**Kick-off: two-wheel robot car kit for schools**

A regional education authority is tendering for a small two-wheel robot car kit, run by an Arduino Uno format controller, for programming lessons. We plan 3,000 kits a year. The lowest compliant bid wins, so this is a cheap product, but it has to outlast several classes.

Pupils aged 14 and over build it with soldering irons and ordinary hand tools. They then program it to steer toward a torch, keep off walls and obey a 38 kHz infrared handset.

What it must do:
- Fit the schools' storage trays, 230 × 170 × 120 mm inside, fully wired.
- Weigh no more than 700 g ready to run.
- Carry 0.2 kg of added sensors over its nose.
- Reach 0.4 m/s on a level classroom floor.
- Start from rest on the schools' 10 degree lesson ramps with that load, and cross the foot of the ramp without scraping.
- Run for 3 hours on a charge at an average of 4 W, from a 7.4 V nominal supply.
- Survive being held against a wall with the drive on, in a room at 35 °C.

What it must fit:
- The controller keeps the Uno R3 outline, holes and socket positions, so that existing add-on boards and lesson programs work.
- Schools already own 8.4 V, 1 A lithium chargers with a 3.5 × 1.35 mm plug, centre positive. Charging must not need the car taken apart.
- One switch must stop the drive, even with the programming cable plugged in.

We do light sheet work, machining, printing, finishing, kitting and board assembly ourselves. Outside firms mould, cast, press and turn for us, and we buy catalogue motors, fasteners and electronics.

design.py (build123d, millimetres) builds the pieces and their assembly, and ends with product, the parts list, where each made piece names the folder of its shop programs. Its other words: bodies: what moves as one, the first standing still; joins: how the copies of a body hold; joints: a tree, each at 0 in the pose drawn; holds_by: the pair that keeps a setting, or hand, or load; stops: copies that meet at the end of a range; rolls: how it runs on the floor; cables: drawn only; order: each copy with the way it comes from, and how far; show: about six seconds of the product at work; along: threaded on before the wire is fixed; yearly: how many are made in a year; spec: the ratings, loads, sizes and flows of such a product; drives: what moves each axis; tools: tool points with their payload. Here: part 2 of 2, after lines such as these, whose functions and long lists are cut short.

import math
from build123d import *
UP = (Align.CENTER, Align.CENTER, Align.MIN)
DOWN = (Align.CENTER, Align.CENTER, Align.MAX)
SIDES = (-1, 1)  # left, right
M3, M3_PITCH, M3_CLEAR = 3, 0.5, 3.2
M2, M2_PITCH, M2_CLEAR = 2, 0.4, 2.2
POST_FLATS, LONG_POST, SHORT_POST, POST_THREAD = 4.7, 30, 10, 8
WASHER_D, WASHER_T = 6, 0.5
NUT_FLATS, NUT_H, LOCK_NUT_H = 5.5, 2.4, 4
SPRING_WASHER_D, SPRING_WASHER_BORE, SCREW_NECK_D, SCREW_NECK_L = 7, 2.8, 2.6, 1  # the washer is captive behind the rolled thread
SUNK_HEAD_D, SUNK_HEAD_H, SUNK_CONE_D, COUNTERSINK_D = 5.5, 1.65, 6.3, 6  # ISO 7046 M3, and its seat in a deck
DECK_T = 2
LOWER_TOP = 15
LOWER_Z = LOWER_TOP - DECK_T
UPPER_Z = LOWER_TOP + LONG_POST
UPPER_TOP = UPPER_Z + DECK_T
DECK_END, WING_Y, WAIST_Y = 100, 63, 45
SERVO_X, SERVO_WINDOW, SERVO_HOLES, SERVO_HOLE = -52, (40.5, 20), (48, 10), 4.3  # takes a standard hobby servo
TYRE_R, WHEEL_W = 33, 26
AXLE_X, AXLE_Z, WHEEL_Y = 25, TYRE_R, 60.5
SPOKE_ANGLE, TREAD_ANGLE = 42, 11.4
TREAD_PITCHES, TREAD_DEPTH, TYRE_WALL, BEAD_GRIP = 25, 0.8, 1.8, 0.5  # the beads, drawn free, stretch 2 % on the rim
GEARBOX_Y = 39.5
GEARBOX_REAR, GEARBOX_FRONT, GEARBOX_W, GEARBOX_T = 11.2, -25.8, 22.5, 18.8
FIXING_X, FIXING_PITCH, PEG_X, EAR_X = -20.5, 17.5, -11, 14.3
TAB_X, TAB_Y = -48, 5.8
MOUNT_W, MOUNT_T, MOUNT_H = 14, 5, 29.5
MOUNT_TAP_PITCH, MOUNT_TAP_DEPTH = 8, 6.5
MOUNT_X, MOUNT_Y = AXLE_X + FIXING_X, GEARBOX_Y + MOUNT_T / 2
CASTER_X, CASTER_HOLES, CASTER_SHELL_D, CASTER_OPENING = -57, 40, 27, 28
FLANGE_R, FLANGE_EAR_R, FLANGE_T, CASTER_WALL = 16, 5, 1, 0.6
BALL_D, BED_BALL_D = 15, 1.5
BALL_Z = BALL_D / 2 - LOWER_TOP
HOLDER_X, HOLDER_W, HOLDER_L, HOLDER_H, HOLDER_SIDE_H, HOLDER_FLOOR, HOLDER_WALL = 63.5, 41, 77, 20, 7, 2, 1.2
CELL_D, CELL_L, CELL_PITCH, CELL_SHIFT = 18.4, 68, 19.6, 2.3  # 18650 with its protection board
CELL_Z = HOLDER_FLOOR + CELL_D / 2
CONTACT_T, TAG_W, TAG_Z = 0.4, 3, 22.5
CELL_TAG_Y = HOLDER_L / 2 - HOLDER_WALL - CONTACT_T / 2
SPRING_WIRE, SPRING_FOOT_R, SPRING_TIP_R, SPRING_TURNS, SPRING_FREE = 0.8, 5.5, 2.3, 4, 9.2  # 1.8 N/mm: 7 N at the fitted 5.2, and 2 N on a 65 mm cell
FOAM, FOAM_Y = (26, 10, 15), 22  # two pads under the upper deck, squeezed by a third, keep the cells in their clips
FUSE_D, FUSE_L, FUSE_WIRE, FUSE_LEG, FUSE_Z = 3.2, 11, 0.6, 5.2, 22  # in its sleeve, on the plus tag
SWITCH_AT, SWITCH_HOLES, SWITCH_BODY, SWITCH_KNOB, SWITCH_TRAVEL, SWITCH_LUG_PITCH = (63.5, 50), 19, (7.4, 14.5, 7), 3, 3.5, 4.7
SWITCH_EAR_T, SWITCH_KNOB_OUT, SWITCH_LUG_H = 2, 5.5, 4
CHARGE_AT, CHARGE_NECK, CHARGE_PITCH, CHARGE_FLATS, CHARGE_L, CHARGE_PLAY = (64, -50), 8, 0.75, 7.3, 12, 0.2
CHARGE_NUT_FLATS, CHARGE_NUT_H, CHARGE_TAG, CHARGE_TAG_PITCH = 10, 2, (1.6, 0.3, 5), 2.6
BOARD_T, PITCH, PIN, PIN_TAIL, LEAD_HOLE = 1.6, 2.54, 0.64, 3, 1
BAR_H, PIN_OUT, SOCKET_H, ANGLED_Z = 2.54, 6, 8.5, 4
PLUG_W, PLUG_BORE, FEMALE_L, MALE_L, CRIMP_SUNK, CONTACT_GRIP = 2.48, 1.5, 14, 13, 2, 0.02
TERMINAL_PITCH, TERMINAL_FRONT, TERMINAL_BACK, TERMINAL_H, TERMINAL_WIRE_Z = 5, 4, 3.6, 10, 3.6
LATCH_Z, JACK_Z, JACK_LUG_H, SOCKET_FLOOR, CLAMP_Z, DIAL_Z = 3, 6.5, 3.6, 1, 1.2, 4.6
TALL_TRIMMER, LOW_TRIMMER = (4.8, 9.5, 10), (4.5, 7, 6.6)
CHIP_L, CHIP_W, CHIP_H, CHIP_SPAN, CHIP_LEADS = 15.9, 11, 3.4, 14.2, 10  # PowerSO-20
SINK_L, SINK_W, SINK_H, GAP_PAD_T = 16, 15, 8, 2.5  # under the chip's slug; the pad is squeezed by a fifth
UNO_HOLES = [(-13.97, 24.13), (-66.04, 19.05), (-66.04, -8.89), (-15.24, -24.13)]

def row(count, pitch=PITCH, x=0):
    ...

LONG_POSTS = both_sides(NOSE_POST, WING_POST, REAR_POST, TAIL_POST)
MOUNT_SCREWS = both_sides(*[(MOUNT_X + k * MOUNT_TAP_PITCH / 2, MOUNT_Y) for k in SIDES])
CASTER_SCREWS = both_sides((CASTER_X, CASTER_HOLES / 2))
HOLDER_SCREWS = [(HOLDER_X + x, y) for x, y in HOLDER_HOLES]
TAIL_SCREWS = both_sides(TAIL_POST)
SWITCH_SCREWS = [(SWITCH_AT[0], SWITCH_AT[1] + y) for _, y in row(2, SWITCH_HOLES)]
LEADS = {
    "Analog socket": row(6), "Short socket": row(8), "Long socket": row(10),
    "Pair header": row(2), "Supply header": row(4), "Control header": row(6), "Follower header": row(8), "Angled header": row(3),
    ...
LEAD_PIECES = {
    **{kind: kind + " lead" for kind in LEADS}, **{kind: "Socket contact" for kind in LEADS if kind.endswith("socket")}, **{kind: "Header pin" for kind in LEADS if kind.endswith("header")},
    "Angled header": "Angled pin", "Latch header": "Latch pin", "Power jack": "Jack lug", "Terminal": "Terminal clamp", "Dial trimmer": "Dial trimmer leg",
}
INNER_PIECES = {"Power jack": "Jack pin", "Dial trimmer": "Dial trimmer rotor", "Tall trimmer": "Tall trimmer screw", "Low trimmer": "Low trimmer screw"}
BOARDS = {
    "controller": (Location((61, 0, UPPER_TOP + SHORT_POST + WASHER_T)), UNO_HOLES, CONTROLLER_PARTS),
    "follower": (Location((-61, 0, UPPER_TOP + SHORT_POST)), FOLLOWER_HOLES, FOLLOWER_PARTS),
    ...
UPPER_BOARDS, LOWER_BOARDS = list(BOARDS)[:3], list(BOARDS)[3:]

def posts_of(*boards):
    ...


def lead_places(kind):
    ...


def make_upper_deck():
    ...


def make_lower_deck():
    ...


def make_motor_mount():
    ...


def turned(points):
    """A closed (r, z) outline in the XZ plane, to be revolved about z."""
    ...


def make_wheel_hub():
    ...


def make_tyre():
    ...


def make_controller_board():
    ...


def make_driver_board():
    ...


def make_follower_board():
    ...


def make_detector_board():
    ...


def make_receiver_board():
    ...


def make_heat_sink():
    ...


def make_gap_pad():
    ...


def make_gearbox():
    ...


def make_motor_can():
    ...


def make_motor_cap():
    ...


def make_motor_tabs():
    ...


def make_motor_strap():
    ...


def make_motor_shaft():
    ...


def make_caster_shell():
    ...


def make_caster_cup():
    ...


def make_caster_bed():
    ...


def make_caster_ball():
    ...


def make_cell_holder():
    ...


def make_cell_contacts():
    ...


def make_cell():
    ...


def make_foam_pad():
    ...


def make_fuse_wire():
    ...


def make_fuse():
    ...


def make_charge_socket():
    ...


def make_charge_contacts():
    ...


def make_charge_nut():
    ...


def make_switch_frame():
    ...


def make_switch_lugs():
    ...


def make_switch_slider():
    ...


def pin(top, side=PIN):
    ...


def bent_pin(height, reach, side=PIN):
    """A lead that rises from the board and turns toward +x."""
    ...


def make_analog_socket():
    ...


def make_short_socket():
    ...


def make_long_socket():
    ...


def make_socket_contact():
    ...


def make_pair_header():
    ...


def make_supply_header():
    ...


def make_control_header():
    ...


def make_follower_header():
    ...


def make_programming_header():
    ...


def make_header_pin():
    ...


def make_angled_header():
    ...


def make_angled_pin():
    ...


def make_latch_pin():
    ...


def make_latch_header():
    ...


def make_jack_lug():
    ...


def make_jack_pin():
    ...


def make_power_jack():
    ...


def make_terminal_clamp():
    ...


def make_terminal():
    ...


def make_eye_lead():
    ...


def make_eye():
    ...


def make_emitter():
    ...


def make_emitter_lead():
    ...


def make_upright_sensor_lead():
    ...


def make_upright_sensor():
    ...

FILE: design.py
def make_flat_sensor_lead():
    return bent_pin(2, 2.4, 0.5)


def make_flat_sensor():
    with BuildPart() as sensor:
        with Locations((5.8, 0, 0)):
            Box(6.8, 6.8, 3.6, align=UP)
        chamfer(sensor.edges().filter_by(Axis.X).group_by(Axis.Z)[-1], 0.7)
        with Locations((6.3, 0, 3.6)):
            Sphere(2.2, arc_size1=0, align=UP)
    return sensor.part


def make_dial_trimmer_leg():
    with BuildPart() as leg:
        add(pin(DIAL_Z))
        Box(PIN, 1.4, DIAL_Z, align=UP)
    return leg.part


def make_dial_trimmer():
    with BuildPart() as body:
        with BuildSketch(Plane.XY.offset(DIAL_Z)):
            RectangleRounded(6.8, 6.6, 1)
        extrude(amount=1.6)
        with Locations((0, 0, DIAL_Z)):
            Cylinder(3.25, 2.6, align=UP)
    return body.part


def make_dial_trimmer_rotor():
    with BuildPart() as rotor:
        with Locations((0, 0, DIAL_Z + 2.6)):
            Cylinder(3.1, 2, align=UP)
            with Locations((0, 0, 2)), PolarLocations(0, 2, angular_range=180):
                Box(3.8, 0.8, 2, mode=Mode.SUBTRACT)
    return rotor.part


def trimmer_case(size):
    with BuildPart() as case:
        Box(*size, align=UP)
        fillet(case.edges().filter_by(Axis.Z), 0.3)
        Box(size[0], size[1] - 1.2, 0.3, align=UP, mode=Mode.SUBTRACT)
    return case.part


def trimmer_screw(size):
    with BuildPart() as screw:
        with Locations((1.25 - size[0] / 2, 1.3 - size[1] / 2, size[2])):
            Cylinder(1.05, 1.4, align=UP)
            with Locations((0, 0, 1.4)):
                Box(3, 0.5, 1.2, mode=Mode.SUBTRACT)
    return screw.part


def make_tall_trimmer():
    return trimmer_case(TALL_TRIMMER)


def make_tall_trimmer_screw():
    return trimmer_screw(TALL_TRIMMER)


def make_tall_trimmer_lead():
    return pin(0.3, 0.45)


def make_low_trimmer():
    return trimmer_case(LOW_TRIMMER)


def make_low_trimmer_screw():
    return trimmer_screw(LOW_TRIMMER)


def make_low_trimmer_lead():
    return make_tall_trimmer_lead()


def make_bridge_chip():
    with BuildPart() as chip:
        Box(CHIP_L, CHIP_W, CHIP_H, align=UP)
        chamfer(chip.edges().group_by(Axis.Z)[-1], 0.3)
    return chip.part


def make_bridge_chip_lead():
    body, toe = CHIP_W / 2, CHIP_SPAN / 2
    with BuildPart() as lead:
        with BuildSketch(Plane.YZ):
            Polygon((body, 1.5), (body + 0.4, 1.5), (body + 0.5, 0), (toe, 0), (toe, 0.25), (body + 0.75, 0.25), (body + 0.65, 1.75), (body, 1.75), align=None)
        extrude(amount=0.25, both=True)
    return lead.part


def plug_contact(length, male):
    with BuildPart() as contact:
        with Locations((0, 0, 0.6)):
            Box(PLUG_BORE, PLUG_BORE, length - CRIMP_SUNK - 0.6, align=UP)
        with Locations((-PLUG_W / 4 + 0.05, 0, 3)):  # shows in the housing's window
            Box(PLUG_W / 2 - 0.1, 1.2, 1.4, align=UP)
        with Locations((0, 0, -PIN_OUT if male else 0)):
            side = PIN if male else PIN - CONTACT_GRIP
            Box(side, side, PIN_OUT + 0.7, align=UP, mode=Mode.ADD if male else Mode.SUBTRACT)
    return contact.part


def plug_housing(length):
    with BuildPart() as housing:
        Box(PLUG_W, PLUG_W, length, align=UP)
        Box(1, 1, 1, align=UP, mode=Mode.SUBTRACT)
        with Locations((0, 0, 0.6)):
            Box(PLUG_BORE, PLUG_BORE, length, align=UP, mode=Mode.SUBTRACT)
        with Locations((-PLUG_W / 2, 0, 3)):  # window, and the tongue that keeps the contact in
            Box(PLUG_W, 1.2, 1.4, align=UP, mode=Mode.SUBTRACT)
            Box(0.4, 1.2, 6, align=UP, mode=Mode.SUBTRACT)
    return housing.part


def make_female_plug():
    return plug_housing(FEMALE_L)


def make_female_contact():
    return plug_contact(FEMALE_L, male=False)


def make_male_plug():
    return plug_housing(MALE_L)


def make_male_contact():
    return plug_contact(MALE_L, male=True)


# ---------------------------------------------------------------- bought: posts and fasteners

def hex_post(length):
    with BuildPart() as post:
        Cylinder(0.59 * POST_FLATS, length, align=UP)
        chamfer(post.edges().filter_by(GeomType.CIRCLE), 0.35)
        with BuildSketch():
            RegularPolygon(POST_FLATS / 2, 6, major_radius=False)
        extrude(amount=length, mode=Mode.INTERSECT)
        with Locations((0, 0, 0), (0, 0, length - POST_THREAD)):
            Cylinder(M3 / 2, POST_THREAD, align=UP, mode=Mode.SUBTRACT)
    return post.part


def make_long_post():
    return hex_post(LONG_POST)


def make_short_post():
    return hex_post(SHORT_POST)


def cross_recess(top, span):
    with BuildPart() as recess:
        with Locations((0, 0, top + 0.01)):
            with PolarLocations(0, 2, angular_range=180):
                Box(span, span / 4, span / 2, align=DOWN)
            Cone(span / 6, span / 2, span / 2, align=DOWN, mode=Mode.INTERSECT)
    return recess.part


def pan_screw(d, length, head_d, head_h, flange_d=0):
    with BuildPart() as screw:
        Cylinder(head_d / 2, head_h, align=UP)
        fillet(screw.edges().group_by(Axis.Z)[-1], 0.55 * head_h)
        if flange_d:
            Cylinder(flange_d / 2, 0.6, align=UP)
        Cylinder(d / 2, length, align=DOWN)
        chamfer(screw.edges().group_by(Axis.Z)[0], 0.12 * d)
        add(cross_recess(head_h, 0.55 * head_d), mode=Mode.SUBTRACT)
    return screw.part


def make_frame_screw():
    return pan_screw(M3, 6, 5, 2, flange_d=7)


def make_board_screw():
    return pan_screw(M3, 6, 5.6, 2.4)


def make_small_head_screw():
    return pan_screw(M3, 6, 4.4, 1.6)


def make_caster_screw():
    return pan_screw(M3, 8, 5.6, 2.4)


def make_mount_screw():
    with BuildPart() as screw:
        add(make_caster_screw())
        Cylinder(M3 / 2, SCREW_NECK_L, align=DOWN, mode=Mode.SUBTRACT)
        Cylinder(SCREW_NECK_D / 2, SCREW_NECK_L, align=DOWN)
    return screw.part


def make_motor_screw():
    with BuildPart() as screw:  # a low head, which leaves 1.3 to the rim
        with BuildSketch(Plane.XZ):
            with BuildLine():
                Polyline((1.15, 1.65), (0, 1.65), (0, -30), (1.15, -30), (M3 / 2, -29.65), (M3 / 2, 0), (2.85, 0), (2.85, 0.25))
                RadiusArc((2.85, 0.25), (1.15, 1.65), -3)
            make_face()
        revolve(axis=Axis.Z)
        with BuildSketch(Plane.XY.offset(1.65)):
            RegularPolygon(1, 6, major_radius=False)
        extrude(amount=-1.1, mode=Mode.SUBTRACT)
    return screw.part


def make_switch_screw():
    return pan_screw(M2, 4, 4, 1.6)


def make_holder_screw():
    rim = (SUNK_CONE_D - SUNK_HEAD_D) / 2
    with BuildPart() as screw:
        revolve(turned([(0, 0), (SUNK_HEAD_D / 2, 0), (SUNK_HEAD_D / 2, -rim), (M3 / 2, -SUNK_HEAD_H), (M3 / 2, -7.65), (1.15, -8), (0, -8)]), Axis.Z)
        add(cross_recess(0, 0.55 * SUNK_HEAD_D), mode=Mode.SUBTRACT)
    return screw.part


def make_tail_screw():
    return make_holder_screw()


def make_lock_nut():
    with BuildPart() as nut:
        Cylinder(0.59 * NUT_FLATS, NUT_H, align=UP)
        chamfer(nut.edges().filter_by(GeomType.CIRCLE), 0.4)
        with BuildSketch():
            RegularPolygon(NUT_FLATS / 2, 6, major_radius=False)
        extrude(amount=NUT_H, mode=Mode.INTERSECT)
        with Locations((0, 0, NUT_H)):  # collar with the nylon ring
            Cone(2.6, 2.2, LOCK_NUT_H - NUT_H, align=UP)
        Hole(M3 / 2)
    return nut.part


def make_spring_washer():
    with BuildPart() as washer:
        Cylinder(SPRING_WASHER_D / 2, WASHER_T, align=UP)
        Hole(SPRING_WASHER_BORE / 2)
    return washer.part


def make_washer():
    with BuildPart() as washer:
        Cylinder(WASHER_D / 2, WASHER_T, align=UP)
        Hole(M3_CLEAR / 2)
    return washer.part


# ---------------------------------------------------------------- wiring

JUMPER_D, LEAD_D, CURL_R = 1.3, 1.6, 4.2


def ribbon(first, last, count):
    """The ways of wires that lie side by side, from those of the two outer ones."""
    return [[tuple(a + (b - a) * k / (count - 1) for a, b in zip(p, q)) for p, q in zip(first, last)] for k in range(count)]


def mirrored(way, side):
    return [(x, side * y, z) for x, y, z in way]


EYE_RIBBON = ribbon([(-40.5, 7.5, 82.5), (-26.5, 9, 90), (-12.5, 9, 95.5), (6, 12.5, 95.5), (5.5, 19, 93.5), (3.5, 21.5, 91), (1.5, 23.5, 88.5)],
                    [(-42, -2.5, 84), (-32, 0, 88), (-17.5, 3.5, 90), (5.5, 11, 89), (8, 15, 88), (9, 17.5, 87.5), (9.5, 20.5, 86)], 6)
DRIVE_RIBBON = ribbon([(11.5, -24.5, 89), (9.5, -23.5, 93.5), (3.5, -21, 96.5), (-2, -19, 94), (-8, -16, 87), (-13.5, -13.5, 78), (-17, -13, 64), (-15, -14, 52)],
                      [(21, -21.5, 87), (19, -19.5, 88.5), (13.5, -15, 91), (8, -11, 90), (-1, -6, 85), (-9.5, -6, 77.5), (-14.5, -5, 62.5), (-14.5, -4, 51)], 6)
FOLLOWER_GROUND = [(-41.5, -7, 81.5), (-26, 0.5, 81.5), (-6.5, 6, 82.5), (6.5, 10, 84), (13.5, 16, 82)]
FOLLOWER_SUPPLY = [(-38.5, -9.5, 84), (-22, -1, 81.5), (-6, 4, 82), (4.5, 9.5, 82.5), (10.5, 15, 82)]
LEFT_SIGNAL = [(3, -21.5, 89), (0, -16.5, 91.5), (-5, -13, 89.5), (-9.5, -9.5, 83), (-14, -5, 70.5), (-15, -1.5, 56), (-20, -2.5, 47), (-23.5, -7.5, 42), (-31, -17, 38.5), (-36, -25, 38), (-37.5, -31, 38.5), (-35.5, -34.8, 38.8)]
RIGHT_SIGNAL = [(6, -22.5, 86.5), (5.5, -15, 90), (-2, -8, 89.5), (-8.5, -6, 83), (-15, -3, 72), (-18.5, -2, 56.5), (-20, 1.5, 46.5), (-24.5, 6, 42), (-36, 15, 41), (-42.5, 24, 39.5), (-42.5, 33, 39), (-37.5, 39.7, 38.8)]
REMOTE_SIGNAL = [(-24, -35, 68.5), (-20, -33.5, 80), (-11, -32.5, 90.5), (2.5, -30, 94), (13.5, -27, 92.5), (24, -24.5, 88)]
REMOTE_SUPPLY = [(-20, -38.5, 66.5), (-16, -35.5, 77.5), (-16.5, -30.5, 87), (-21.5, -22, 91.5), (-29, -14.5, 89), (-37.5, -9.5, 83)]
REMOTE_GROUND = [(-18.5, -39.5, 66), (-13.5, -35, 76), (-15, -29, 86), (-23, -21, 90), (-31.5, -15, 88), (-39, -11, 82.5)]
LEFT_SUPPLY = [(8, 16.5, 83), (1, 12, 88), (-9, 7.5, 91), (-19.5, 6.5, 86.5), (-24, 8, 77), (-23, 8.5, 67.5), (-19, 7, 59.5), (-16.5, 2.5, 49), (-23.5, -0.5, 42.5), (-35, -14.5, 42), (-39, -24, 40), (-40, -32, 39), (-36.5, -37.2, 38.8)]
LEFT_GROUND = [(16.5, 17, 81), (9, 10.5, 85), (-3.5, 6.5, 88.5), (-15, 2.5, 81.5), (-14, 3.5, 69), (-10.5, 2.5, 56), (-14.5, 2, 48.5), (-19.5, 0, 42.5), (-27, -6, 40.5), (-36.5, -16, 39), (-42, -24, 38.5), (-42.5, -33, 39), (-37.5, -39.7, 38.8)]
RIGHT_GROUND = [(-17.5, 15.5, 39.5), (-22, 16, 37.5), (-30, 19, 37), (-36, 25, 38), (-37.5, 31, 38.5), (-35.5, 34.8, 38.8)]
RIGHT_SUPPLY = [(-21.5, 12.5, 40.5), (-26, 14, 39), (-34, 18, 39), (-39.5, 25, 39), (-40, 32, 39), (-36.5, 37.2, 38.8)]
LOGIC_GROUND = [(-13, 1, 68), (-12, 0.5, 55)]
LOGIC_SUPPLY = [(-11.5, -1.5, 67), (-11.5, -2, 55)]
MOTOR_PLUS = [(-50, -11, 28.5), (-48.5, -21, 23), (-41.5, -30, 21.5), (-34.5, -40, 24.5), (-29, -42, 26.5)]  # of the left motor
MOTOR_MINUS = [(-50.5, -5.5, 32.5), (-50, -15, 39.5), (-44, -28, 43), (-37.5, -41, 43), (-30, -44, 40.5)]
# The leads to the switch and the charging socket loop through the tail, so that the upper deck lifts off with them
FUSED_PLUS = [(93, 35.5, 36), (95.5, 30.5, 31.5), (94.5, 28.5, 25.5), (91, 31.5, 21.5), (87.5, 38, 21.5), (82.5, 44.5, 22), (75, 49.5, 23), (67, 50.3, 25)]
SWITCHED_PLUS = [(66, 47, 25), (73.5, 49, 20), (82, 44, 19), (87.5, 34.5, 19), (89, 20, 20), (91, 8, 26), (89.5, 3, 34), (82, 3, 38.5), (63, 4, 38.5), (43, 6, 37.5), (25, 6, 33.5), (10, 8.5, 30.7)]
CELL_MINUS = [(46, 35, 38.5), (41.5, 26, 39.5), (40, 14, 40.5), (35, 4.5, 39), (25, 2.5, 34), (10, 4, 30.7)]
CHARGE_PLUS = [(66, 54.5, 25), (73, 52, 18), (82, 45, 16.8), (88.5, 33, 16.5), (89.5, 15, 16.5), (89.5, -15, 17), (88.5, -32, 17), (82, -44, 17), (74.5, -50.5, 17), (66.5, -50.8, 19.5)]
CHARGE_MINUS = [(61, 35, 38.5), (68, 32, 38.5), (80, 30.5, 38), (87, 26.5, 33.5), (87, 19, 26), (86.5, 6, 19.5), (87, -15, 17.5), (87.5, -32, 19.5), (83, -43, 19.5), (75.5, -48.5, 19), (69, -49.5, 21)]

# Colour, the pin at each end (board, reference, number), and the way between them
JUMPERS = [
    *[(colour, ("follower", "J1", 8 - k), ("controller", "J1", 6 - k), EYE_RIBBON[k]) for k, colour in enumerate(["orange", "yellow", "green", "blue", "purple", "grey"])],
    ("black", ("follower", "J1", 2), ("controller", "J6", 3), FOLLOWER_GROUND),
    ("white", ("follower", "J1", 1), ("controller", "J6", 2), FOLLOWER_SUPPLY),
    *[(colour, ("controller", *pin), ("driver", "J4", k + 1), DRIVE_RIBBON[k]) for k, (colour, pin) in enumerate(
        [("brown", ("J3", 6)), ("red", ("J3", 7)), ("orange", ("J3", 8)), ("yellow", ("J4", 1)), ("green", ("J4", 2)), ("blue", ("J4", 3))])],
    ("blue", ("controller", "J3", 3), ("left detector", "J1", 1), LEFT_SIGNAL),
    ("green", ("controller", "J3", 4), ("right detector", "J1", 1), RIGHT_SIGNAL),
    ("yellow", ("receiver", "J1", 1), ("controller", "J4", 5), REMOTE_SIGNAL),
    ("red", ("receiver", "J1", 2), ("follower", "J2", 2), REMOTE_SUPPLY),
    ("black", ("receiver", "J1", 3), ("follower", "J2", 1), REMOTE_GROUND),
    ("red", ("controller", "J6", 1), ("left detector", "J1", 2), LEFT_SUPPLY),
    ("black", ("controller", "J6", 4), ("left detector", "J1", 3), LEFT_GROUND),
    ("red", ("driver", "J6", 2), ("right detector", "J1", 2), RIGHT_SUPPLY),
    ("black", ("driver", "J6", 1), ("right detector", "J1", 3), RIGHT_GROUND),
    ("black", ("controller", "J5", 6), ("driver", "J5", 1), LOGIC_GROUND),
    ("red", ("controller", "J5", 2), ("driver", "J5", 2), LOGIC_SUPPLY),
]
PLUGGED = [pin for _, first, second, _ in JUMPERS for pin in (first, second)]
# Plugs behind which the wire doubles back at once, and the way it turns
CURLS = {("driver", "J6", 1): 90, ("driver", "J6", 2): 115, ("controller", "J5", 6): 0, ("controller", "J5", 2): -25, **{pin: 180 for pin in PLUGGED if "detector" in pin[0]}}
COLOURS = {"brown": "#9a6048", "red": "#e03a48", "orange": "#f08450", "yellow": "#f0e488", "green": "#2fb49a", "blue": "#3f8ce0",
           "purple": "#9a72b8", "grey": "#b4b4c0", "white": "#f2f2f2", "black": "#1e1e22"}


def part_seat(board, reference):
    _, x, y, turn = BOARDS[board][2][reference]
    return BOARDS[board][0] * Location((x, y, BOARD_T), (0, 0, turn))


def kind_of(pin):
    return BOARDS[pin[0]][2][pin[1]][0]


def is_male(pin):
    return kind_of(pin).endswith("socket")


def lead_seat(pin):
    return part_seat(*pin[:2]) * lead_places(kind_of(pin))[pin[2] - 1]


def plug_seat(pin):
    if kind_of(pin) == "Angled header":
        return lead_seat(pin) * Location((PITCH / 2, 0, ANGLED_Z), (0, 90, 0))
    return lead_seat(pin) * Pos(0, 0, SOCKET_H if is_male(pin) else BAR_H)


def outlet(seat, *heights):
    """Points up a seat's z axis, along which a wire leaves it."""
    return [tuple((seat * Pos(0, 0, z)).position) for z in heights]


def plug_outlet(pin):
    length = MALE_L if is_male(pin) else FEMALE_L
    points = outlet(plug_seat(pin), length - CRIMP_SUNK, length)
    if pin in CURLS:
        centre = plug_seat(pin) * Rot(0, 0, CURLS[pin]) * Pos(CURL_R, 0, length)
        points += [outlet(centre * Rot(0, angle, 0), CURL_R)[0] for angle in (-45, 0, 45, 90)]
    return points


def terminal_outlet(reference, number):
    return outlet(lead_seat(("driver", reference, number)) * Location((0, 0, TERMINAL_WIRE_Z), (0, 90, 0)), 0, TERMINAL_FRONT)


def cable(colour, d, start, way, end):
    """A wire that leaves start and enters end straight, and runs smoothly through the way between."""
    points = [Vector(p) for p in (*start, *way, *end[::-1])]
    legs = [b - a for a, b in zip(points, points[1:])]
    inner = [(a.normalized() * b.length + b.normalized() * a.length) for a, b in zip(legs[1:-2], legs[2:-1])]
    headings = [legs[0], legs[0], *inner, legs[-1], legs[-1]]
    rounded = lambda vector: [round(v, 2) for v in vector]
    return {"d": d, "finish": COLOURS[colour] + " plastic", "through": [["frame", rounded(p), rounded(h.normalized())] for p, h in zip(points, headings)]}


# ---------------------------------------------------------------- where the copies stand: (tag, place)

FLIP = Rot(180, 0, 0)
MOTORS = [(tag, Location((AXLE_X, side * GEARBOX_Y, AXLE_Z), (-90 * side, 0, 0))) for tag, side in zip(("left", "right"), SIDES)]
SHAFTS = [(tag, at * Rot(0, 0, SPOKE_ANGLE)) for tag, at in MOTORS]
HUBS = [(tag, at * Pos(0, 0, WHEEL_Y - GEARBOX_Y)) for tag, at in SHAFTS]
TYRES = [Location((AXLE_X, side * WHEEL_Y, AXLE_Z), (90, 0, TREAD_ANGLE - 180 / TREAD_PITCHES - (1 + side) * SPOKE_ANGLE)) for side in SIDES]
MOUNTS = [Location((MOUNT_X, side * MOUNT_Y, LOWER_TOP)) for side in SIDES]
CASTER = Location((CASTER_X, 0, LOWER_TOP))
HOLDER = Location((HOLDER_X, 0, LOWER_TOP))
FUSE = HOLDER * Location(((CELL_PITCH - TAG_W) / 2 + FUSE_LEG, CELL_TAG_Y + (CONTACT_T + FUSE_WIRE) / 2, FUSE_Z), (0, 90, 0))
SWITCH = Location((*SWITCH_AT, UPPER_Z)) * FLIP
CHARGE = Location((*CHARGE_AT, UPPER_TOP), (0, 0, 90))
SINK = part_seat("driver", "U1") * Pos(0, 0, -BOARD_T)
CELLS = [HOLDER * Location((side * CELL_PITCH / 2, -side * (CELL_L / 2 - CELL_SHIFT), CELL_Z), (-90 * side, 0, 0)) for side in SIDES]
FIXINGS = [(tag, at * Pos(*hole)) for tag, at in MOTORS for hole in row(2, FIXING_PITCH, FIXING_X)]
BOARD_HOLES = [(board, at * Pos(*hole)) for board, (at, holes, _) in BOARDS.items() for hole in holes]
SHORT_POSTS = [(board, Location((*xy, UPPER_TOP if board in UPPER_BOARDS else LOWER_TOP))) for board in BOARDS for xy in posts_of(board)]
TIGHT_HOLE = len(UNO_HOLES) - 1  # beside the long socket there is room for a small head only
PARTS = [(board, reference) for board in BOARDS for reference in BOARDS[board][2]]
SEATS = {
    "Long post": [("frame", Location((*xy, LOWER_TOP), (0, 0, 15))) for xy in LONG_POSTS],
    "Short post": SHORT_POSTS,
    "Frame screw": [("lower", Pos(*xy, LOWER_Z) * FLIP) for xy in LONG_POSTS if xy not in TAIL_SCREWS] + [("upper", Pos(*xy, UPPER_TOP)) for xy in LONG_POSTS],
    "Board screw": [("under " + board, at * Pos(0, 0, -DECK_T) * FLIP) for board, at in SHORT_POSTS]
                   + [(board, at * Pos(0, 0, BOARD_T)) for k, (board, at) in enumerate(BOARD_HOLES) if k != TIGHT_HOLE],
    "Mount screw": [("mount", Pos(*xy, LOWER_Z - WASHER_T) * FLIP) for xy in MOUNT_SCREWS],
    "Spring washer": [("mount", Pos(*xy, LOWER_Z) * FLIP) for xy in MOUNT_SCREWS],
    "Tail screw": [("lower", Pos(*xy, LOWER_Z - (SUNK_CONE_D - COUNTERSINK_D) / 2) * FLIP) for xy in TAIL_SCREWS],
    "Small head screw": [("controller", BOARD_HOLES[TIGHT_HOLE][1] * Pos(0, 0, BOARD_T))],
    "Washer": [(board, at * Pos(0, 0, SHORT_POST)) for board, at in SHORT_POSTS if board == "controller"],
    "Motor screw": [(tag, at * Pos(0, 0, MOUNT_T)) for tag, at in FIXINGS],
    "Caster screw": [("caster", Pos(*xy, LOWER_Z) * FLIP) for xy in CASTER_SCREWS],
    "Holder screw": [("holder", Pos(*xy, LOWER_TOP + HOLDER_FLOOR)) for xy in HOLDER_SCREWS],
    "Switch screw": [("switch", Pos(*xy, UPPER_TOP)) for xy in SWITCH_SCREWS],
    "Lock nut": [(tag, at * Pos(0, 0, -GEARBOX_T) * FLIP) for tag, at in FIXINGS] + [("caster", Pos(*xy, LOWER_TOP + FLANGE_T)) for xy in CASTER_SCREWS]
                + [("holder", Pos(*xy, LOWER_Z) * FLIP) for xy in HOLDER_SCREWS],
    "Male plug": [(pin, plug_seat(pin)) for pin in PLUGGED if is_male(pin)],
    "Female plug": [(pin, plug_seat(pin)) for pin in PLUGGED if not is_male(pin)],
    **{kind: [(part, part_seat(*part)) for part in PARTS if kind_of(part) == kind] for kind in LEADS},
    **{lead: [(part, part_seat(*part) * at) for part in PARTS if LEAD_PIECES[kind_of(part)] == lead for at in lead_places(kind_of(part))] for lead in LEAD_PIECES.values()},
}


def named(piece, *tags):
    return [f"{piece}-{k + 1}" for k, (tag, _) in enumerate(SEATS[piece]) if tag in tags]


if __name__ == "__main__":
    detector_board = make_detector_board()
    motor_mount = make_motor_mount()
    gearbox = make_gearbox()
    motor_can = make_motor_can()
    motor_cap = make_motor_cap()
    motor_tabs = make_motor_tabs()
    motor_strap = make_motor_strap()
    motor_shaft = make_motor_shaft()
    wheel_hub = make_wheel_hub()
    tyre = make_tyre()
    cell = make_cell()
    long_post = make_long_post()
    short_post = make_short_post()
    frame_screw = make_frame_screw()
    board_screw = make_board_screw()
    small_head_screw = make_small_head_screw()
    washer = make_washer()
    motor_screw = make_motor_screw()
    caster_screw = make_caster_screw()
    holder_screw = make_holder_screw()
    switch_screw = make_switch_screw()
    lock_nut = make_lock_nut()
    mount_screw = make_mount_screw()
    spring_washer = make_spring_washer()
    tail_screw = make_tail_screw()
    foam_pad = make_foam_pad()
    male_plug = make_male_plug()
    male_contact = make_male_contact()
    female_plug = make_female_plug()
    female_contact = make_female_contact()
    analog_socket = make_analog_socket()
    short_socket = make_short_socket()
    long_socket = make_long_socket()
    socket_contact = make_socket_contact()
    pair_header = make_pair_header()
    supply_header = make_supply_header()
    control_header = make_control_header()
    follower_header = make_follower_header()
    programming_header = make_programming_header()
    header_pin = make_header_pin()
    angled_header = make_angled_header()
    angled_pin = make_angled_pin()
    latch_header = make_latch_header()
    latch_pin = make_latch_pin()
    power_jack = make_power_jack()
    jack_lug = make_jack_lug()
    jack_pin = make_jack_pin()
    terminal = make_terminal()
    terminal_clamp = make_terminal_clamp()
    eye = make_eye()
    eye_lead = make_eye_lead()
    emitter = make_emitter()
    emitter_lead = make_emitter_lead()
    upright_sensor = make_upright_sensor()
    upright_sensor_lead = make_upright_sensor_lead()
    flat_sensor = make_flat_sensor()
    flat_sensor_lead = make_flat_sensor_lead()
    dial_trimmer = make_dial_trimmer()
    dial_trimmer_leg = make_dial_trimmer_leg()
    dial_trimmer_rotor = make_dial_trimmer_rotor()
    tall_trimmer = make_tall_trimmer()
    tall_trimmer_lead = make_tall_trimmer_lead()
    tall_trimmer_screw = make_tall_trimmer_screw()
    low_trimmer = make_low_trimmer()
    low_trimmer_lead = make_low_trimmer_lead()
    low_trimmer_screw = make_low_trimmer_screw()
    bridge_chip = make_bridge_chip()
    bridge_chip_lead = make_bridge_chip_lead()
    assembly = Compound(children=[
        Location((0, 0, LOWER_Z)) * make_lower_deck(),  # Lower deck-1
        Location((0, 0, UPPER_Z)) * make_upper_deck(),  # Upper deck-1
        CASTER * make_caster_shell(),  # Caster shell-1
        CASTER * make_caster_cup(),  # Caster cup-1
        CASTER * make_caster_bed(),  # Caster bed-1
        CASTER * Location((0, 0, BALL_Z)) * make_caster_ball(),  # Caster ball-1
        HOLDER * make_cell_holder(),  # Cell holder-1
        HOLDER * make_cell_contacts(),  # Cell contacts-1
        FUSE * make_fuse(),  # Fuse-1
        FUSE * make_fuse_wire(),  # Fuse wire-1
        CHARGE * make_charge_socket(),  # Charge socket-1
        CHARGE * make_charge_contacts(),  # Charge contacts-1
        CHARGE * make_charge_nut(),  # Charge nut-1
        SWITCH * make_switch_frame(),  # Switch frame-1
        SWITCH * make_switch_lugs(),  # Switch lugs-1
        SWITCH * Location((0, SWITCH_TRAVEL / 2, 0)) * make_switch_slider(),  # Switch slider-1
        BOARDS["controller"][0] * make_controller_board(),  # Controller board-1
        BOARDS["follower"][0] * make_follower_board(),  # Follower board-1
        BOARDS["receiver"][0] * make_receiver_board(),  # Receiver board-1
        BOARDS["driver"][0] * make_driver_board(),  # Driver board-1
        SINK * make_heat_sink(),  # Heat sink-1
        SINK * Location((0, 0, -SINK_H)) * make_gap_pad(),  # Gap pad-1
        *[Location((HOLDER_X, side * FOAM_Y, UPPER_Z)) * foam_pad for side in SIDES],  # Foam pad
        *[at * detector_board for at, _, _ in (BOARDS["left detector"], BOARDS["right detector"])],  # Detector board
        *[at * motor_mount for at in MOUNTS],  # Motor mount
        *[at * gearbox for _, at in MOTORS],  # Gearbox
        *[at * motor_can for _, at in MOTORS],  # Motor can
        *[at * motor_cap for _, at in MOTORS],  # Motor cap
        *[at * motor_tabs for _, at in MOTORS],  # Motor tabs
        *[at * motor_strap for _, at in MOTORS],  # Motor strap
        *[at * motor_shaft for _, at in SHAFTS],  # Motor shaft
        *[at * wheel_hub for _, at in HUBS],  # Wheel hub
        *[at * tyre for at in TYRES],  # Tyre
        *[at * cell for at in CELLS],  # Cell
        *[at * long_post for _, at in SEATS["Long post"]],  # Long post
        *[at * short_post for _, at in SEATS["Short post"]],  # Short post
        *[at * frame_screw for _, at in SEATS["Frame screw"]],  # Frame screw
        *[at * board_screw for _, at in SEATS["Board screw"]],  # Board screw
        *[at * small_head_screw for _, at in SEATS["Small head screw"]],  # Small head screw
        *[at * washer for _, at in SEATS["Washer"]],  # Washer
        *[at * motor_screw for _, at in SEATS["Motor screw"]],  # Motor screw
        *[at * caster_screw for _, at in SEATS["Caster screw"]],  # Caster screw
        *[at * holder_screw for _, at in SEATS["Holder screw"]],  # Holder screw
        *[at * switch_screw for _, at in SEATS["Switch screw"]],  # Switch screw
        *[at * lock_nut for _, at in SEATS["Lock nut"]],  # Lock nut
        *[at * mount_screw for _, at in SEATS["Mount screw"]],  # Mount screw
        *[at * spring_washer for _, at in SEATS["Spring washer"]],  # Spring washer
        *[at * tail_screw for _, at in SEATS["Tail screw"]],  # Tail screw
        *[at * male_plug for _, at in SEATS["Male plug"]],  # Male plug
        *[at * male_contact for _, at in SEATS["Male plug"]],  # Male contact
        *[at * female_plug for _, at in SEATS["Female plug"]],  # Female plug
        *[at * female_contact for _, at in SEATS["Female plug"]],  # Female contact
        *[at * analog_socket for _, at in SEATS["Analog socket"]],  # Analog socket
        *[at * short_socket for _, at in SEATS["Short socket"]],  # Short socket
        *[at * long_socket for _, at in SEATS["Long socket"]],  # Long socket
        *[at * socket_contact for _, at in SEATS["Socket contact"]],  # Socket contact
        *[at * pair_header for _, at in SEATS["Pair header"]],  # Pair header
        *[at * supply_header for _, at in SEATS["Supply header"]],  # Supply header
        *[at * control_header for _, at in SEATS["Control header"]],  # Control header
        *[at * follower_header for _, at in SEATS["Follower header"]],  # Follower header
        *[at * programming_header for _, at in SEATS["Programming header"]],  # Programming header
        *[at * header_pin for _, at in SEATS["Header pin"]],  # Header pin
        *[at * angled_header for _, at in SEATS["Angled header"]],  # Angled header
        *[at * angled_pin for _, at in SEATS["Angled pin"]],  # Angled pin
        *[at * latch_header for _, at in SEATS["Latch header"]],  # Latch header
        *[at * latch_pin for _, at in SEATS["Latch pin"]],  # Latch pin
        *[at * power_jack for _, at in SEATS["Power jack"]],  # Power jack
        *[at * jack_lug for _, at in SEATS["Jack lug"]],  # Jack lug
        *[at * jack_pin for _, at in SEATS["Power jack"]],  # Jack pin
        *[at * terminal for _, at in SEATS["Terminal"]],  # Terminal
        *[at * terminal_clamp for _, at in SEATS["Terminal clamp"]],  # Terminal clamp
        *[at * eye for _, at in SEATS["Eye"]],  # Eye
        *[at * eye_lead for _, at in SEATS["Eye lead"]],  # Eye lead
        *[at * emitter for _, at in SEATS["Emitter"]],  # Emitter
        *[at * emitter_lead for _, at in SEATS["Emitter lead"]],  # Emitter lead
        *[at * upright_sensor for _, at in SEATS["Upright sensor"]],  # Upright sensor
        *[at * upright_sensor_lead for _, at in SEATS["Upright sensor lead"]],  # Upright sensor lead
        *[at * flat_sensor for _, at in SEATS["Flat sensor"]],  # Flat sensor
        *[at * flat_sensor_lead for _, at in SEATS["Flat sensor lead"]],  # Flat sensor lead
        *[at * dial_trimmer for _, at in SEATS["Dial trimmer"]],  # Dial trimmer
        *[at * dial_trimmer_leg for _, at in SEATS["Dial trimmer leg"]],  # Dial trimmer leg
        *[at * dial_trimmer_rotor for _, at in SEATS["Dial trimmer"]],  # Dial trimmer rotor
        *[at * tall_trimmer for _, at in SEATS["Tall trimmer"]],  # Tall trimmer
        *[at * tall_trimmer_lead for _, at in SEATS["Tall trimmer lead"]],  # Tall trimmer lead
        *[at * tall_trimmer_screw for _, at in SEATS["Tall trimmer"]],  # Tall trimmer screw
        *[at * low_trimmer for _, at in SEATS["Low trimmer"]],  # Low trimmer
        *[at * low_trimmer_lead for _, at in SEATS["Low trimmer lead"]],  # Low trimmer lead
        *[at * low_trimmer_screw for _, at in SEATS["Low trimmer"]],  # Low trimmer screw
        *[at * bridge_chip for _, at in SEATS["Bridge chip"]],  # Bridge chip
        *[at * bridge_chip_lead for _, at in SEATS["Bridge chip lead"]],  # Bridge chip lead
    ])

# ---------------------------------------------------------------- product

BLACK, RED, BLUE = "#26262b plastic", "#ee3f3a plastic", "#2f7fd0 plastic"
ANODISED = "#303036 anodised"
BOARD_COPIES = {"controller": "Controller board-1", "follower": "Follower board-1", "receiver": "Receiver board-1", "driver": "Driver board-1",
                "left detector": "Detector board-1", "right detector": "Detector board-2"}
SOCKET_STRIP, HEADER_STRIP = "pin socket strip, 2.54 mm pitch, 3 A", "pin header strip, 2.54 mm pitch, straight, 3 A"
# Kind: as sold, the body's material, finish and grams, and the finish and grams of one lead
SOLDERED = {
    **{kind: (SOCKET_STRIP, "pbt", BLACK, 0.04 * len(LEADS[kind]), "tin", 0.05) for kind in LEADS if LEAD_PIECES[kind] == "Socket contact"},
    **{kind: (HEADER_STRIP, "pbt", BLACK, 0.02 * len(LEADS[kind]), "tin", 0.04) for kind in LEADS if LEAD_PIECES[kind] == "Header pin"},
    "Angled header": ("pin header 1x3, 2.54 mm pitch, bent above its bar", "pbt", BLACK, 0.06, "tin", 0.05),
    "Latch header": ("shrouded latching pin header 1x3, 2.54 mm pitch, angled", "pbt", BLACK, 0.5, "tin", 0.05),
    "Power jack": ("DC socket PJ-102A, 5.5 x 2.1, for a circuit board, 2 A", "pbt", BLACK, 1.2, "nickel", 0.03),
    "Terminal": ("screw terminal block KF301, 2 poles, 5 mm pitch, 10 A", "nylon", "#2e9a78 plastic", 0.5, "nickel", 0.65),
    "Eye": ("infrared phototransistor, 5 mm clear lens, leads bent 90 degrees", "epoxy", "clear", 0.2, "tin", 0.03),
    "Emitter": ("infrared LED 940 nm 50 mA, 5 mm tinted lens, leads bent 90 degrees", "epoxy", "#2e2c42 plastic", 0.2, "tin", 0.03),
    "Upright sensor": ("infrared presence receiver 38 kHz, fixed gain, 5 V, straight leads", "epoxy", BLACK, 0.25, "tin", 0.01),
    "Flat sensor": ("infrared receiver 38 kHz, 5 V, leads bent 90 degrees", "epoxy", BLACK, 0.3, "tin", 0.015),
    "Dial trimmer": ("trimmer 6 mm, 10 k, single turn", "pbt", "#3c9cf0 plastic", 0.15, "tin", 0.04),
    "Tall trimmer": ("trimmer 3296W, 1 k, 25 turns", "pbt", BLUE, 0.7, "tin", 0.006),
    "Low trimmer": ("trimmer 3266W, 20 k, 12 turns", "pbt", BLUE, 0.35, "tin", 0.006),
    "Bridge chip": ("L298P dual H-bridge chip, 2 A a channel, PowerSO-20", "epoxy", BLACK, 1.9, "tin", 0.004),
}
GEAR_MOTOR = "TT gear motor with side strap, 1:48, 6 V 1 A stalled, 200 rpm, double shaft"
BALL_CASTER = "ball castor 15, pressed steel, two-hole flange, steel ball, 10 kg"
CELL_HOLDER = f"battery holder 2 x 18650, 77 x 41 x 20, solder tags, conical springs {SPRING_WIRE} x {SPRING_FREE} free, two holes 36 apart between the cells, 7.4 V"
SLIDE_SWITCH = "panel slide switch SPDT, 3 A, two M2 holes 19 apart"
INLINE_FUSE = "in-line fuse 3 A, axial, in a shrink sleeve"
CHARGE_SOCKET = "DC barrel socket, panel 3.5 x 1.35, M8, 12 V 1 A"
SUNK_SCREW = "countersunk screw M3 x 8, cross recess, head 5.5"
CAPTIVE_SCREW = "pan head screw M3 x 8, cross recess, with captive wave washer"


def bought(name, material, finish, grams, **more):
    return {"bought": name, "material": material, "finish": finish, "grams": grams, **more}


def thread(male, start, end, d=M3, pitch=M3_PITCH):
    return {"male": male, "d": d, "pitch": pitch, "from": list(start), "to": list(end)}


def post(length, grams):
    ends = [(0, POST_THREAD), (length, length - POST_THREAD)] if length > 2 * POST_THREAD else [(0, length)]
    return bought(f"hexagon standoff M3 x {length}, female-female, 4.7 across flats, brass", "brass", "brass", grams, threads=[thread(False, (0, 0, a), (0, 0, b)) for a, b in ends])


def put(copies, way=(0, 0, 1), travel=20):
    return {"put": [copies] if isinstance(copies, str) else copies, "from": [round(v, 4) for v in way], "travel": travel}


def lead_copies(*part):
    return named(LEAD_PIECES[kind_of(part)], part)


def part_copies(*part):
    kind = kind_of(part)
    body = named(kind, part)[0]
    return [body, *lead_copies(*part)] + ([body.replace(kind, INNER_PIECES[kind])] if kind in INNER_PIECES else [])


def plug_copies(pin):
    housing = named("Male plug" if is_male(pin) else "Female plug", pin)[0]
    return [housing, housing.replace("plug", "contact")]


def plug_steps(*boards):
    return [put(plug_copies(pin), (plug_seat(pin) * Pos(0, 0, 1)).position - plug_seat(pin).position, PIN_OUT + 1) for pin in PLUGGED if pin[0] in boards]


def board_group(board):
    steps = [{"put": [BOARD_COPIES[board]]}] + [put(part_copies(board, reference), travel=15) for reference in BOARDS[board][2]]
    if board == "driver":
        steps += [put("Heat sink-1", BELOW), put("Gap pad-1", BELOW)]
    return {"group": board, "steps": steps + (plug_steps(board) if "detector" in board else [])}


def post_steps(*boards):
    return [put(named("Short post", *boards)), put(named("Board screw", *["under " + board for board in boards]), BELOW, 10)]


def board_steps(board):
    return [board_group(board), put("@" + board, travel=30), put(named("Board screw", board) + named("Small head screw", board))]


def motor_group(number, tag, side):
    unit = [f"{piece}-{number}" for piece in ("Gearbox", "Motor can", "Motor cap", "Motor tabs", "Motor strap", "Motor shaft")]
    return [{"group": tag + " drive", "steps": [{"put": unit}, put(f"Motor mount-{number}", (0, side, 0)), put(named("Motor screw", tag), (0, side, 0), 35), put(named("Lock nut", tag), (0, -side, 0))]},
            put(f"@{tag} drive", travel=40)]


def wheel_group(number, tag, side):
    return [{"group": tag + " wheel", "steps": [{"put": [f"Wheel hub-{number}"]}, put(f"Tyre-{number}", (0, side, 0), 30)]}, put(f"@{tag} wheel", (0, side, 0), 30)]


def motor_leads(number, side):
    at, reference = MOTORS[number][1], ("J2", "J3")[number]
    low, high = sorted((outlet(at * Location((TAB_X, y, 0.2), (0, -60, 0)), 0, 1.5) for _, y in row(2, 2 * TAB_Y)), key=lambda points: points[0][2])
    return [cable("red", JUMPER_D, terminal_outlet(reference, 1 + number), mirrored(MOTOR_PLUS, -side), low),
            cable("black", JUMPER_D, terminal_outlet(reference, 2 - number), mirrored(MOTOR_MINUS, -side), high)]


def tag_outlet(way):
    """From the minus tag, forward or back."""
    return outlet(HOLDER * Location((way * TAG_W / 2 - CELL_PITCH / 2, CELL_TAG_Y, FUSE_Z), (0, 80 * way, 0)), 0, 1)


def lug_outlet(side):
    return outlet(SWITCH * Pos(0, side * SWITCH_LUG_PITCH, SWITCH_BODY[2] + SWITCH_LUG_H), 0, 2)


def charge_outlet(tag):
    return outlet(CHARGE * Pos(0, tag * CHARGE_TAG_PITCH, -CHARGE_L - CHARGE_TAG[2]) * FLIP, 0, 2)


BELOW = (0, 0, -1)
WHEELS = [(1, "left", -1), (2, "right", 1)]

product = {
    "name": "Two-wheel Arduino robot car",
    "yearly": 3000,
    "pieces": {
        "Lower deck": {"folder": "lower_deck", "material": "aluminium 5052-H32", "finish": ANODISED},
        "Upper deck": {"folder": "upper_deck", "material": "aluminium 5052-H32", "finish": ANODISED},
        "Motor mount": {"folder": "motor_mount", "material": "aluminium 6061-T6", "finish": ANODISED,
                        "threads": [thread(False, (k * MOUNT_TAP_PITCH / 2, 0, 0), (k * MOUNT_TAP_PITCH / 2, 0, MOUNT_TAP_DEPTH)) for k in SIDES]},
        "Wheel hub": {"folder": "wheel_hub", "material": "ABS", "finish": RED},
        "Tyre": {"folder": "tyre", "material": "rubber NR", "finish": "black rubber"},
        "Heat sink": {"folder": "heat_sink", "material": "aluminium 6061-T6", "finish": ANODISED},
        **{f"{name} board": {"folder": f"{name.lower()}_board", "material": "FR4", "finish": BLACK} for name in ("Controller", "Driver", "Follower", "Detector", "Receiver")},
        "Gearbox": bought(GEAR_MOTOR, "abs", "#dcd24e plastic", 11),
        "Motor can": bought(GEAR_MOTOR, "zinc steel", "zinc steel", 15.5),
        "Motor cap": bought(GEAR_MOTOR, "nylon", "#e0404a plastic", 1.4),
        "Motor tabs": bought(GEAR_MOTOR, "brass", "brass", 0.04),
        "Motor strap": bought(GEAR_MOTOR, "pc", "clear", 0.3, flexible=True),
        "Motor shaft": bought(GEAR_MOTOR, "nylon", "white plastic", 1),
        "Caster shell": bought(BALL_CASTER, "zinc steel", "zinc steel", 8.9),
        "Caster cup": bought(BALL_CASTER, "zinc steel", "zinc steel", 4),
        "Caster bed": bought(BALL_CASTER, "bearing steel", "chrome", 0.6),
        "Caster ball": bought(BALL_CASTER, "bearing steel", "chrome", 13.8),
        "Cell holder": bought(CELL_HOLDER, "pp", BLACK, 9),
        "Cell contacts": bought(CELL_HOLDER, "spring steel, nickel plated", "nickel", 3, flexible=True),
        "Cell": bought("18650 lithium cell 3.7 V 2200 mAh, with protection circuit", "steel", "#c8323c plastic", 44),
        "Foam pad": bought("self-adhesive foam pad 26 x 10 x 15, EPDM sponge", "foam", "black foam", 0.5),
        "Gap pad": bought("self-adhesive thermal gap pad 16 x 15 x 2.5, soft silicone, 3 W/mK", "silicone", "grey rubber", 1.6),
        "Fuse": bought(INLINE_FUSE, "polyolefin", BLACK, 0.06),
        "Fuse wire": bought(INLINE_FUSE, "copper and ceramic", "tin", 0.15),
        "Charge socket": bought(CHARGE_SOCKET, "pa6, glass-filled", BLACK, 0.79, threads=[thread(True, (0, 0, -CHARGE_L), (0, 0, 0), CHARGE_NECK, CHARGE_PITCH)]),
        "Charge contacts": bought(CHARGE_SOCKET, "brass, nickel-plated", "nickel", 0.18),
        "Charge nut": bought(CHARGE_SOCKET, "brass, nickel-plated", "nickel", 0.62, threads=[thread(False, (0, 0, -DECK_T - CHARGE_NUT_H), (0, 0, -DECK_T), CHARGE_NECK, CHARGE_PITCH)]),
        "Switch frame": bought(SLIDE_SWITCH, "steel and phenolic", "nickel", 1.8, threads=[thread(False, (x, y, 0), (x, y, SWITCH_EAR_T), M2, M2_PITCH) for x, y in row(2, SWITCH_HOLES)]),
        "Switch lugs": bought(SLIDE_SWITCH, "brass", "tin", 0.06),
        "Switch slider": bought(SLIDE_SWITCH, "nylon", BLACK, 0.2),
        **{kind: bought(name, material, finish, grams) for kind, (name, material, finish, grams, _, _) in SOLDERED.items()},
        **{LEAD_PIECES[kind]: bought(name, "brass", finish, grams) for kind, (name, _, _, _, finish, grams) in SOLDERED.items()},
        "Jack pin": bought(SOLDERED["Power jack"][0], "brass", "nickel", 0.4),
        **{INNER_PIECES[kind]: bought(SOLDERED[kind][0], "brass", "brass", 0.04) for kind in ("Tall trimmer", "Low trimmer")},
        "Dial trimmer rotor": bought(SOLDERED["Dial trimmer"][0], "nylon", "white plastic", 0.06),
        "Male plug": bought("jumper wire plug, male, 2.54 mm", "nylon", BLACK, 0.06),
        "Male contact": bought("jumper wire plug, male, 2.54 mm", "brass", "tin", 0.1),
        "Female plug": bought("jumper wire plug, female, 2.54 mm", "nylon", BLACK, 0.06),
        "Female contact": bought("jumper wire plug, female, 2.54 mm", "brass", "tin", 0.08),
        "Long post": post(LONG_POST, 3.9),
        "Short post": post(SHORT_POST, 1),
        "Frame screw": bought("washer head screw M3 x 6, cross recess", "steel", "nickel", 0.65, threads=[thread(True, (0, 0, 0), (0, 0, -6))]),
        "Small head screw": bought("small head screw M3 x 6, cross recess", "steel", "nickel", 0.5, threads=[thread(True, (0, 0, 0), (0, 0, -6))]),
        "Board screw": {"bought": "ISO7045 M3x6", "finish": "nickel"},
        "Caster screw": {"bought": "ISO7045 M3x8", "finish": "nickel"},
        "Motor screw": {"bought": "ISO7380 M3x30", "finish": "nickel"},
        "Switch screw": {"bought": "ISO7045 M2x4", "finish": "nickel"},
        **{name: bought(SUNK_SCREW, "steel", "nickel", 0.45, threads=[thread(True, (0, 0, -SUNK_HEAD_H), (0, 0, -8))]) for name in ("Holder screw", "Tail screw")},
        "Mount screw": bought(CAPTIVE_SCREW, "steel", "nickel", 0.8, threads=[thread(True, (0, 0, -SCREW_NECK_L), (0, 0, -8))]),
        "Spring washer": bought(CAPTIVE_SCREW, "spring steel", "nickel", 0.1),
        "Lock nut": {"bought": "ISO10511 M3", "finish": "nickel"},
        "Washer": bought("plastic washer M3, 3.2 x 6 x 0.5, nylon", "nylon", "white plastic", 0.01),
    },
    "bodies": {
        "frame": ["Lower deck-1"],
        **{f"{tag} wheel": [f"Motor shaft-{number}", f"Wheel hub-{number}", f"Tyre-{number}"] for number, tag, _ in WHEELS},
        "caster ball": ["Caster ball-1"],
        "switch slider": ["Switch slider-1"],
    },
    # Each tyre is stretched on, shut in between the rim's lips, and keyed.
    "joins": [
        *[[f"Wheel hub-{number}", f"Motor shaft-{number}", "press"] for number, _, _ in WHEELS],
        ["Heat sink-1", "Driver board-1", "glue"], ["Gap pad-1", "Heat sink-1", "glue"],
        *[[f"Foam pad-{k + 1}", "Upper deck-1", "glue"] for k in range(len(SIDES))],
        ["Fuse wire-1", "Cell contacts-1", "solder"],
        *[[f"Cell-{k + 1}", "Cell holder-1", "snap"] for k in range(len(CELLS))],
        *[[lead, BOARD_COPIES[board], "solder"] for board, reference in PARTS for lead in lead_copies(board, reference)],
        *[[plug_copies(pin)[1], lead_copies(*pin[:2])[pin[2] - 1], "press"] for pin in PLUGGED],  # sprung contacts that unplug by hand
    ],
    "joints": [
        *[{"name": f"{tag} wheel", "type": "hinge", "on": "frame", "moves": f"{tag} wheel", "at": [AXLE_X, side * GEARBOX_Y, AXLE_Z], "axis": [0, -1, 0]} for _, tag, side in WHEELS],
        {"name": "caster", "type": "ball", "on": "frame", "moves": "caster ball", "at": [CASTER_X, 0, BALL_D / 2], "axis": [0, -1, 0], "range": [-180, 180]},  # endless every way
        {"name": "power", "type": "slide", "on": "frame", "moves": "switch slider", "at": [*SWITCH_AT, UPPER_Z], "axis": [0, -1, 0], "range": [-SWITCH_TRAVEL, 0],
         "holds_by": ["Switch slider-1", "Switch frame-1"]},  # the detent is inside the switch
    ],
    "stops": [{"joint": "power", "at": at, "between": ["Switch slider-1", "Switch frame-1"]} for at in (-SWITCH_TRAVEL, 0)],
    # 1 m/s2 with the payload asks 0.016 N m of each wheel, and a 10 degree slope 0.025.
    # The ratings are the motor's at 6 V; behind the bridge, on 7.4 V, it stalls at 0.065 N m and runs 1100 degrees a second
    "drives": [{"joint": f"{tag} wheel", "by": [f"Gearbox-{number}", f"Motor shaft-{number}"], "rated": 0.02, "peak": 0.08, "speed": 1200, "brake": False} for number, tag, _ in WHEELS],
    "tools": [{"on": "Upper deck-1", "at": [SERVO_X, 0, UPPER_TOP], "payload_kg": 0.2}],  # added sensors at the servo window; an estimate
    "rolls": {"along": [-1, 0, 0], "wheels": [["left wheel", "Tyre-1"], ["right wheel", "Tyre-2"], ["caster.turn", "Caster ball-1"]]},
    # Battery rail: two protected cells, 7.4 V, 2.2 A with both motors stalled; a 3 A fuse on the plus tag, then 0.5 mm2 leads through the slide switch to driver J1, where a FET blocks reversed cells.
    # The switch cuts the drives, with USB or the controller's jack plugged in too: a diode before the driver's regulator keeps their 5 V off this rail.
    # Charging: the switch at off joins the fused plus to the charging socket, for an 8.4 V 1 A lithium charger; its 3.5 mm mouth takes no 5.5 mm plug. The cells stay in the car.
    # Motors: left on bridge A (driver J2), right on bridge B (J3); 5.6 V, 0.16 A free, 0.42 A on the slope, 1 A stalled, of the bridge's 2 A. Full cells want 90 % duty at most. No brakes or encoders.
    # Each motor has a resettable fuse that holds 0.5 A and trips by 1 A. With both stalled the bridge gives 5 W at most, through 12 K/W into the lower deck: 85 C.
    # 5 V rail: the driver's regulator, about 0.12 A, and 0.17 A in full light; driver J5 to the controller's programming header, and J6 to the right detector.
    # With 7 to 12 V on the controller's jack, the controller's own regulator carries this rail.
    # Every two-pin supply header is GND, 5 V, and every three-pin sensor header OUT, 5 V, GND.
    # From the controller's supply header J6: the left detector, and the follower, which passes it on to the receiver.
    # Signals: follower to A0-A5; left and right detector to D2 and D3; D5-D10 to the driver's ENA, IN1-IN4 and ENB; receiver to D12.
    "cables": [
        *[cable(colour, JUMPER_D, plug_outlet(first), way, plug_outlet(second)) for colour, first, second, way in JUMPERS],
        *[lead for number, side in enumerate(SIDES) for lead in motor_leads(number, side)],
        cable("red", LEAD_D, outlet(FUSE, FUSE_L - CRIMP_SUNK, FUSE_L), FUSED_PLUS, lug_outlet(0)),
        cable("red", LEAD_D, lug_outlet(1), SWITCHED_PLUS, terminal_outlet("J1", 1)),
        cable("black", LEAD_D, tag_outlet(-1), CELL_MINUS, terminal_outlet("J1", 2)),
        cable("red", JUMPER_D, lug_outlet(-1), CHARGE_PLUS, charge_outlet(0)),
        cable("black", JUMPER_D, tag_outlet(1), CHARGE_MINUS, charge_outlet(-1)),
    ],
    "order": [
        {"put": ["Lower deck-1"]},
        put(["Caster shell-1", "Caster cup-1", "Caster bed-1", "Caster ball-1"]), put(named("Caster screw", "caster"), BELOW, 10), put(named("Lock nut", "caster")),
        *post_steps(*LOWER_BOARDS), *[step for board in LOWER_BOARDS for step in board_steps(board)],
        *[step for wheel in WHEELS for step in motor_group(*wheel)], put(named("Mount screw", "mount") + named("Spring washer", "mount"), BELOW, 10),
        *plug_steps("driver"),
        {"group": "battery", "steps": [{"put": ["Cell holder-1", "Cell contacts-1"]}, put(["Fuse-1", "Fuse wire-1"])]},
        put("@battery", travel=30), put(named("Holder screw", "holder"), travel=30), put(named("Lock nut", "holder"), BELOW, 10),
        put(named("Long post", "frame")), put(named("Frame screw", "lower") + named("Tail screw", "lower"), BELOW, 10),
        put(["Cell-1", "Cell-2"], travel=25),
        {"group": "top", "steps": [{"put": ["Upper deck-1"]}, *post_steps(*UPPER_BOARDS), put(["Foam pad-1", "Foam pad-2"], BELOW),
                                   put(["Charge socket-1", "Charge contacts-1"]), put("Charge nut-1", BELOW),
                                   put(["Switch frame-1", "Switch lugs-1", "Switch slider-1"], BELOW), put(named("Switch screw", "switch"))]},
        put("@top", travel=30), put(named("Frame screw", "upper")),
        put(named("Washer", "controller")), *[step for board in UPPER_BOARDS for step in board_steps(board)],
        *plug_steps(*UPPER_BOARDS),
        *[step for wheel in WHEELS for step in wheel_group(*wheel)],
    ],
    "show": [
        {"light": True, "seconds": 0.3},
        {"move": {"roll": 240}, "seconds": 2},
        {"move": {"roll": 100}, "seconds": 1.4},
        {"move": {"roll": 320}, "seconds": 1.9},
        {"move": {"power": -SWITCH_TRAVEL}, "light": False, "seconds": 0.4},
    ],
    "spec": {"grams": 630, "size": [2 * DECK_END, 2 * WHEEL_Y + WHEEL_W, None], "volts": 7.4, "watts": 4, "run_hours": 3},  # the mass is an estimate: 545 g, and two cells
}
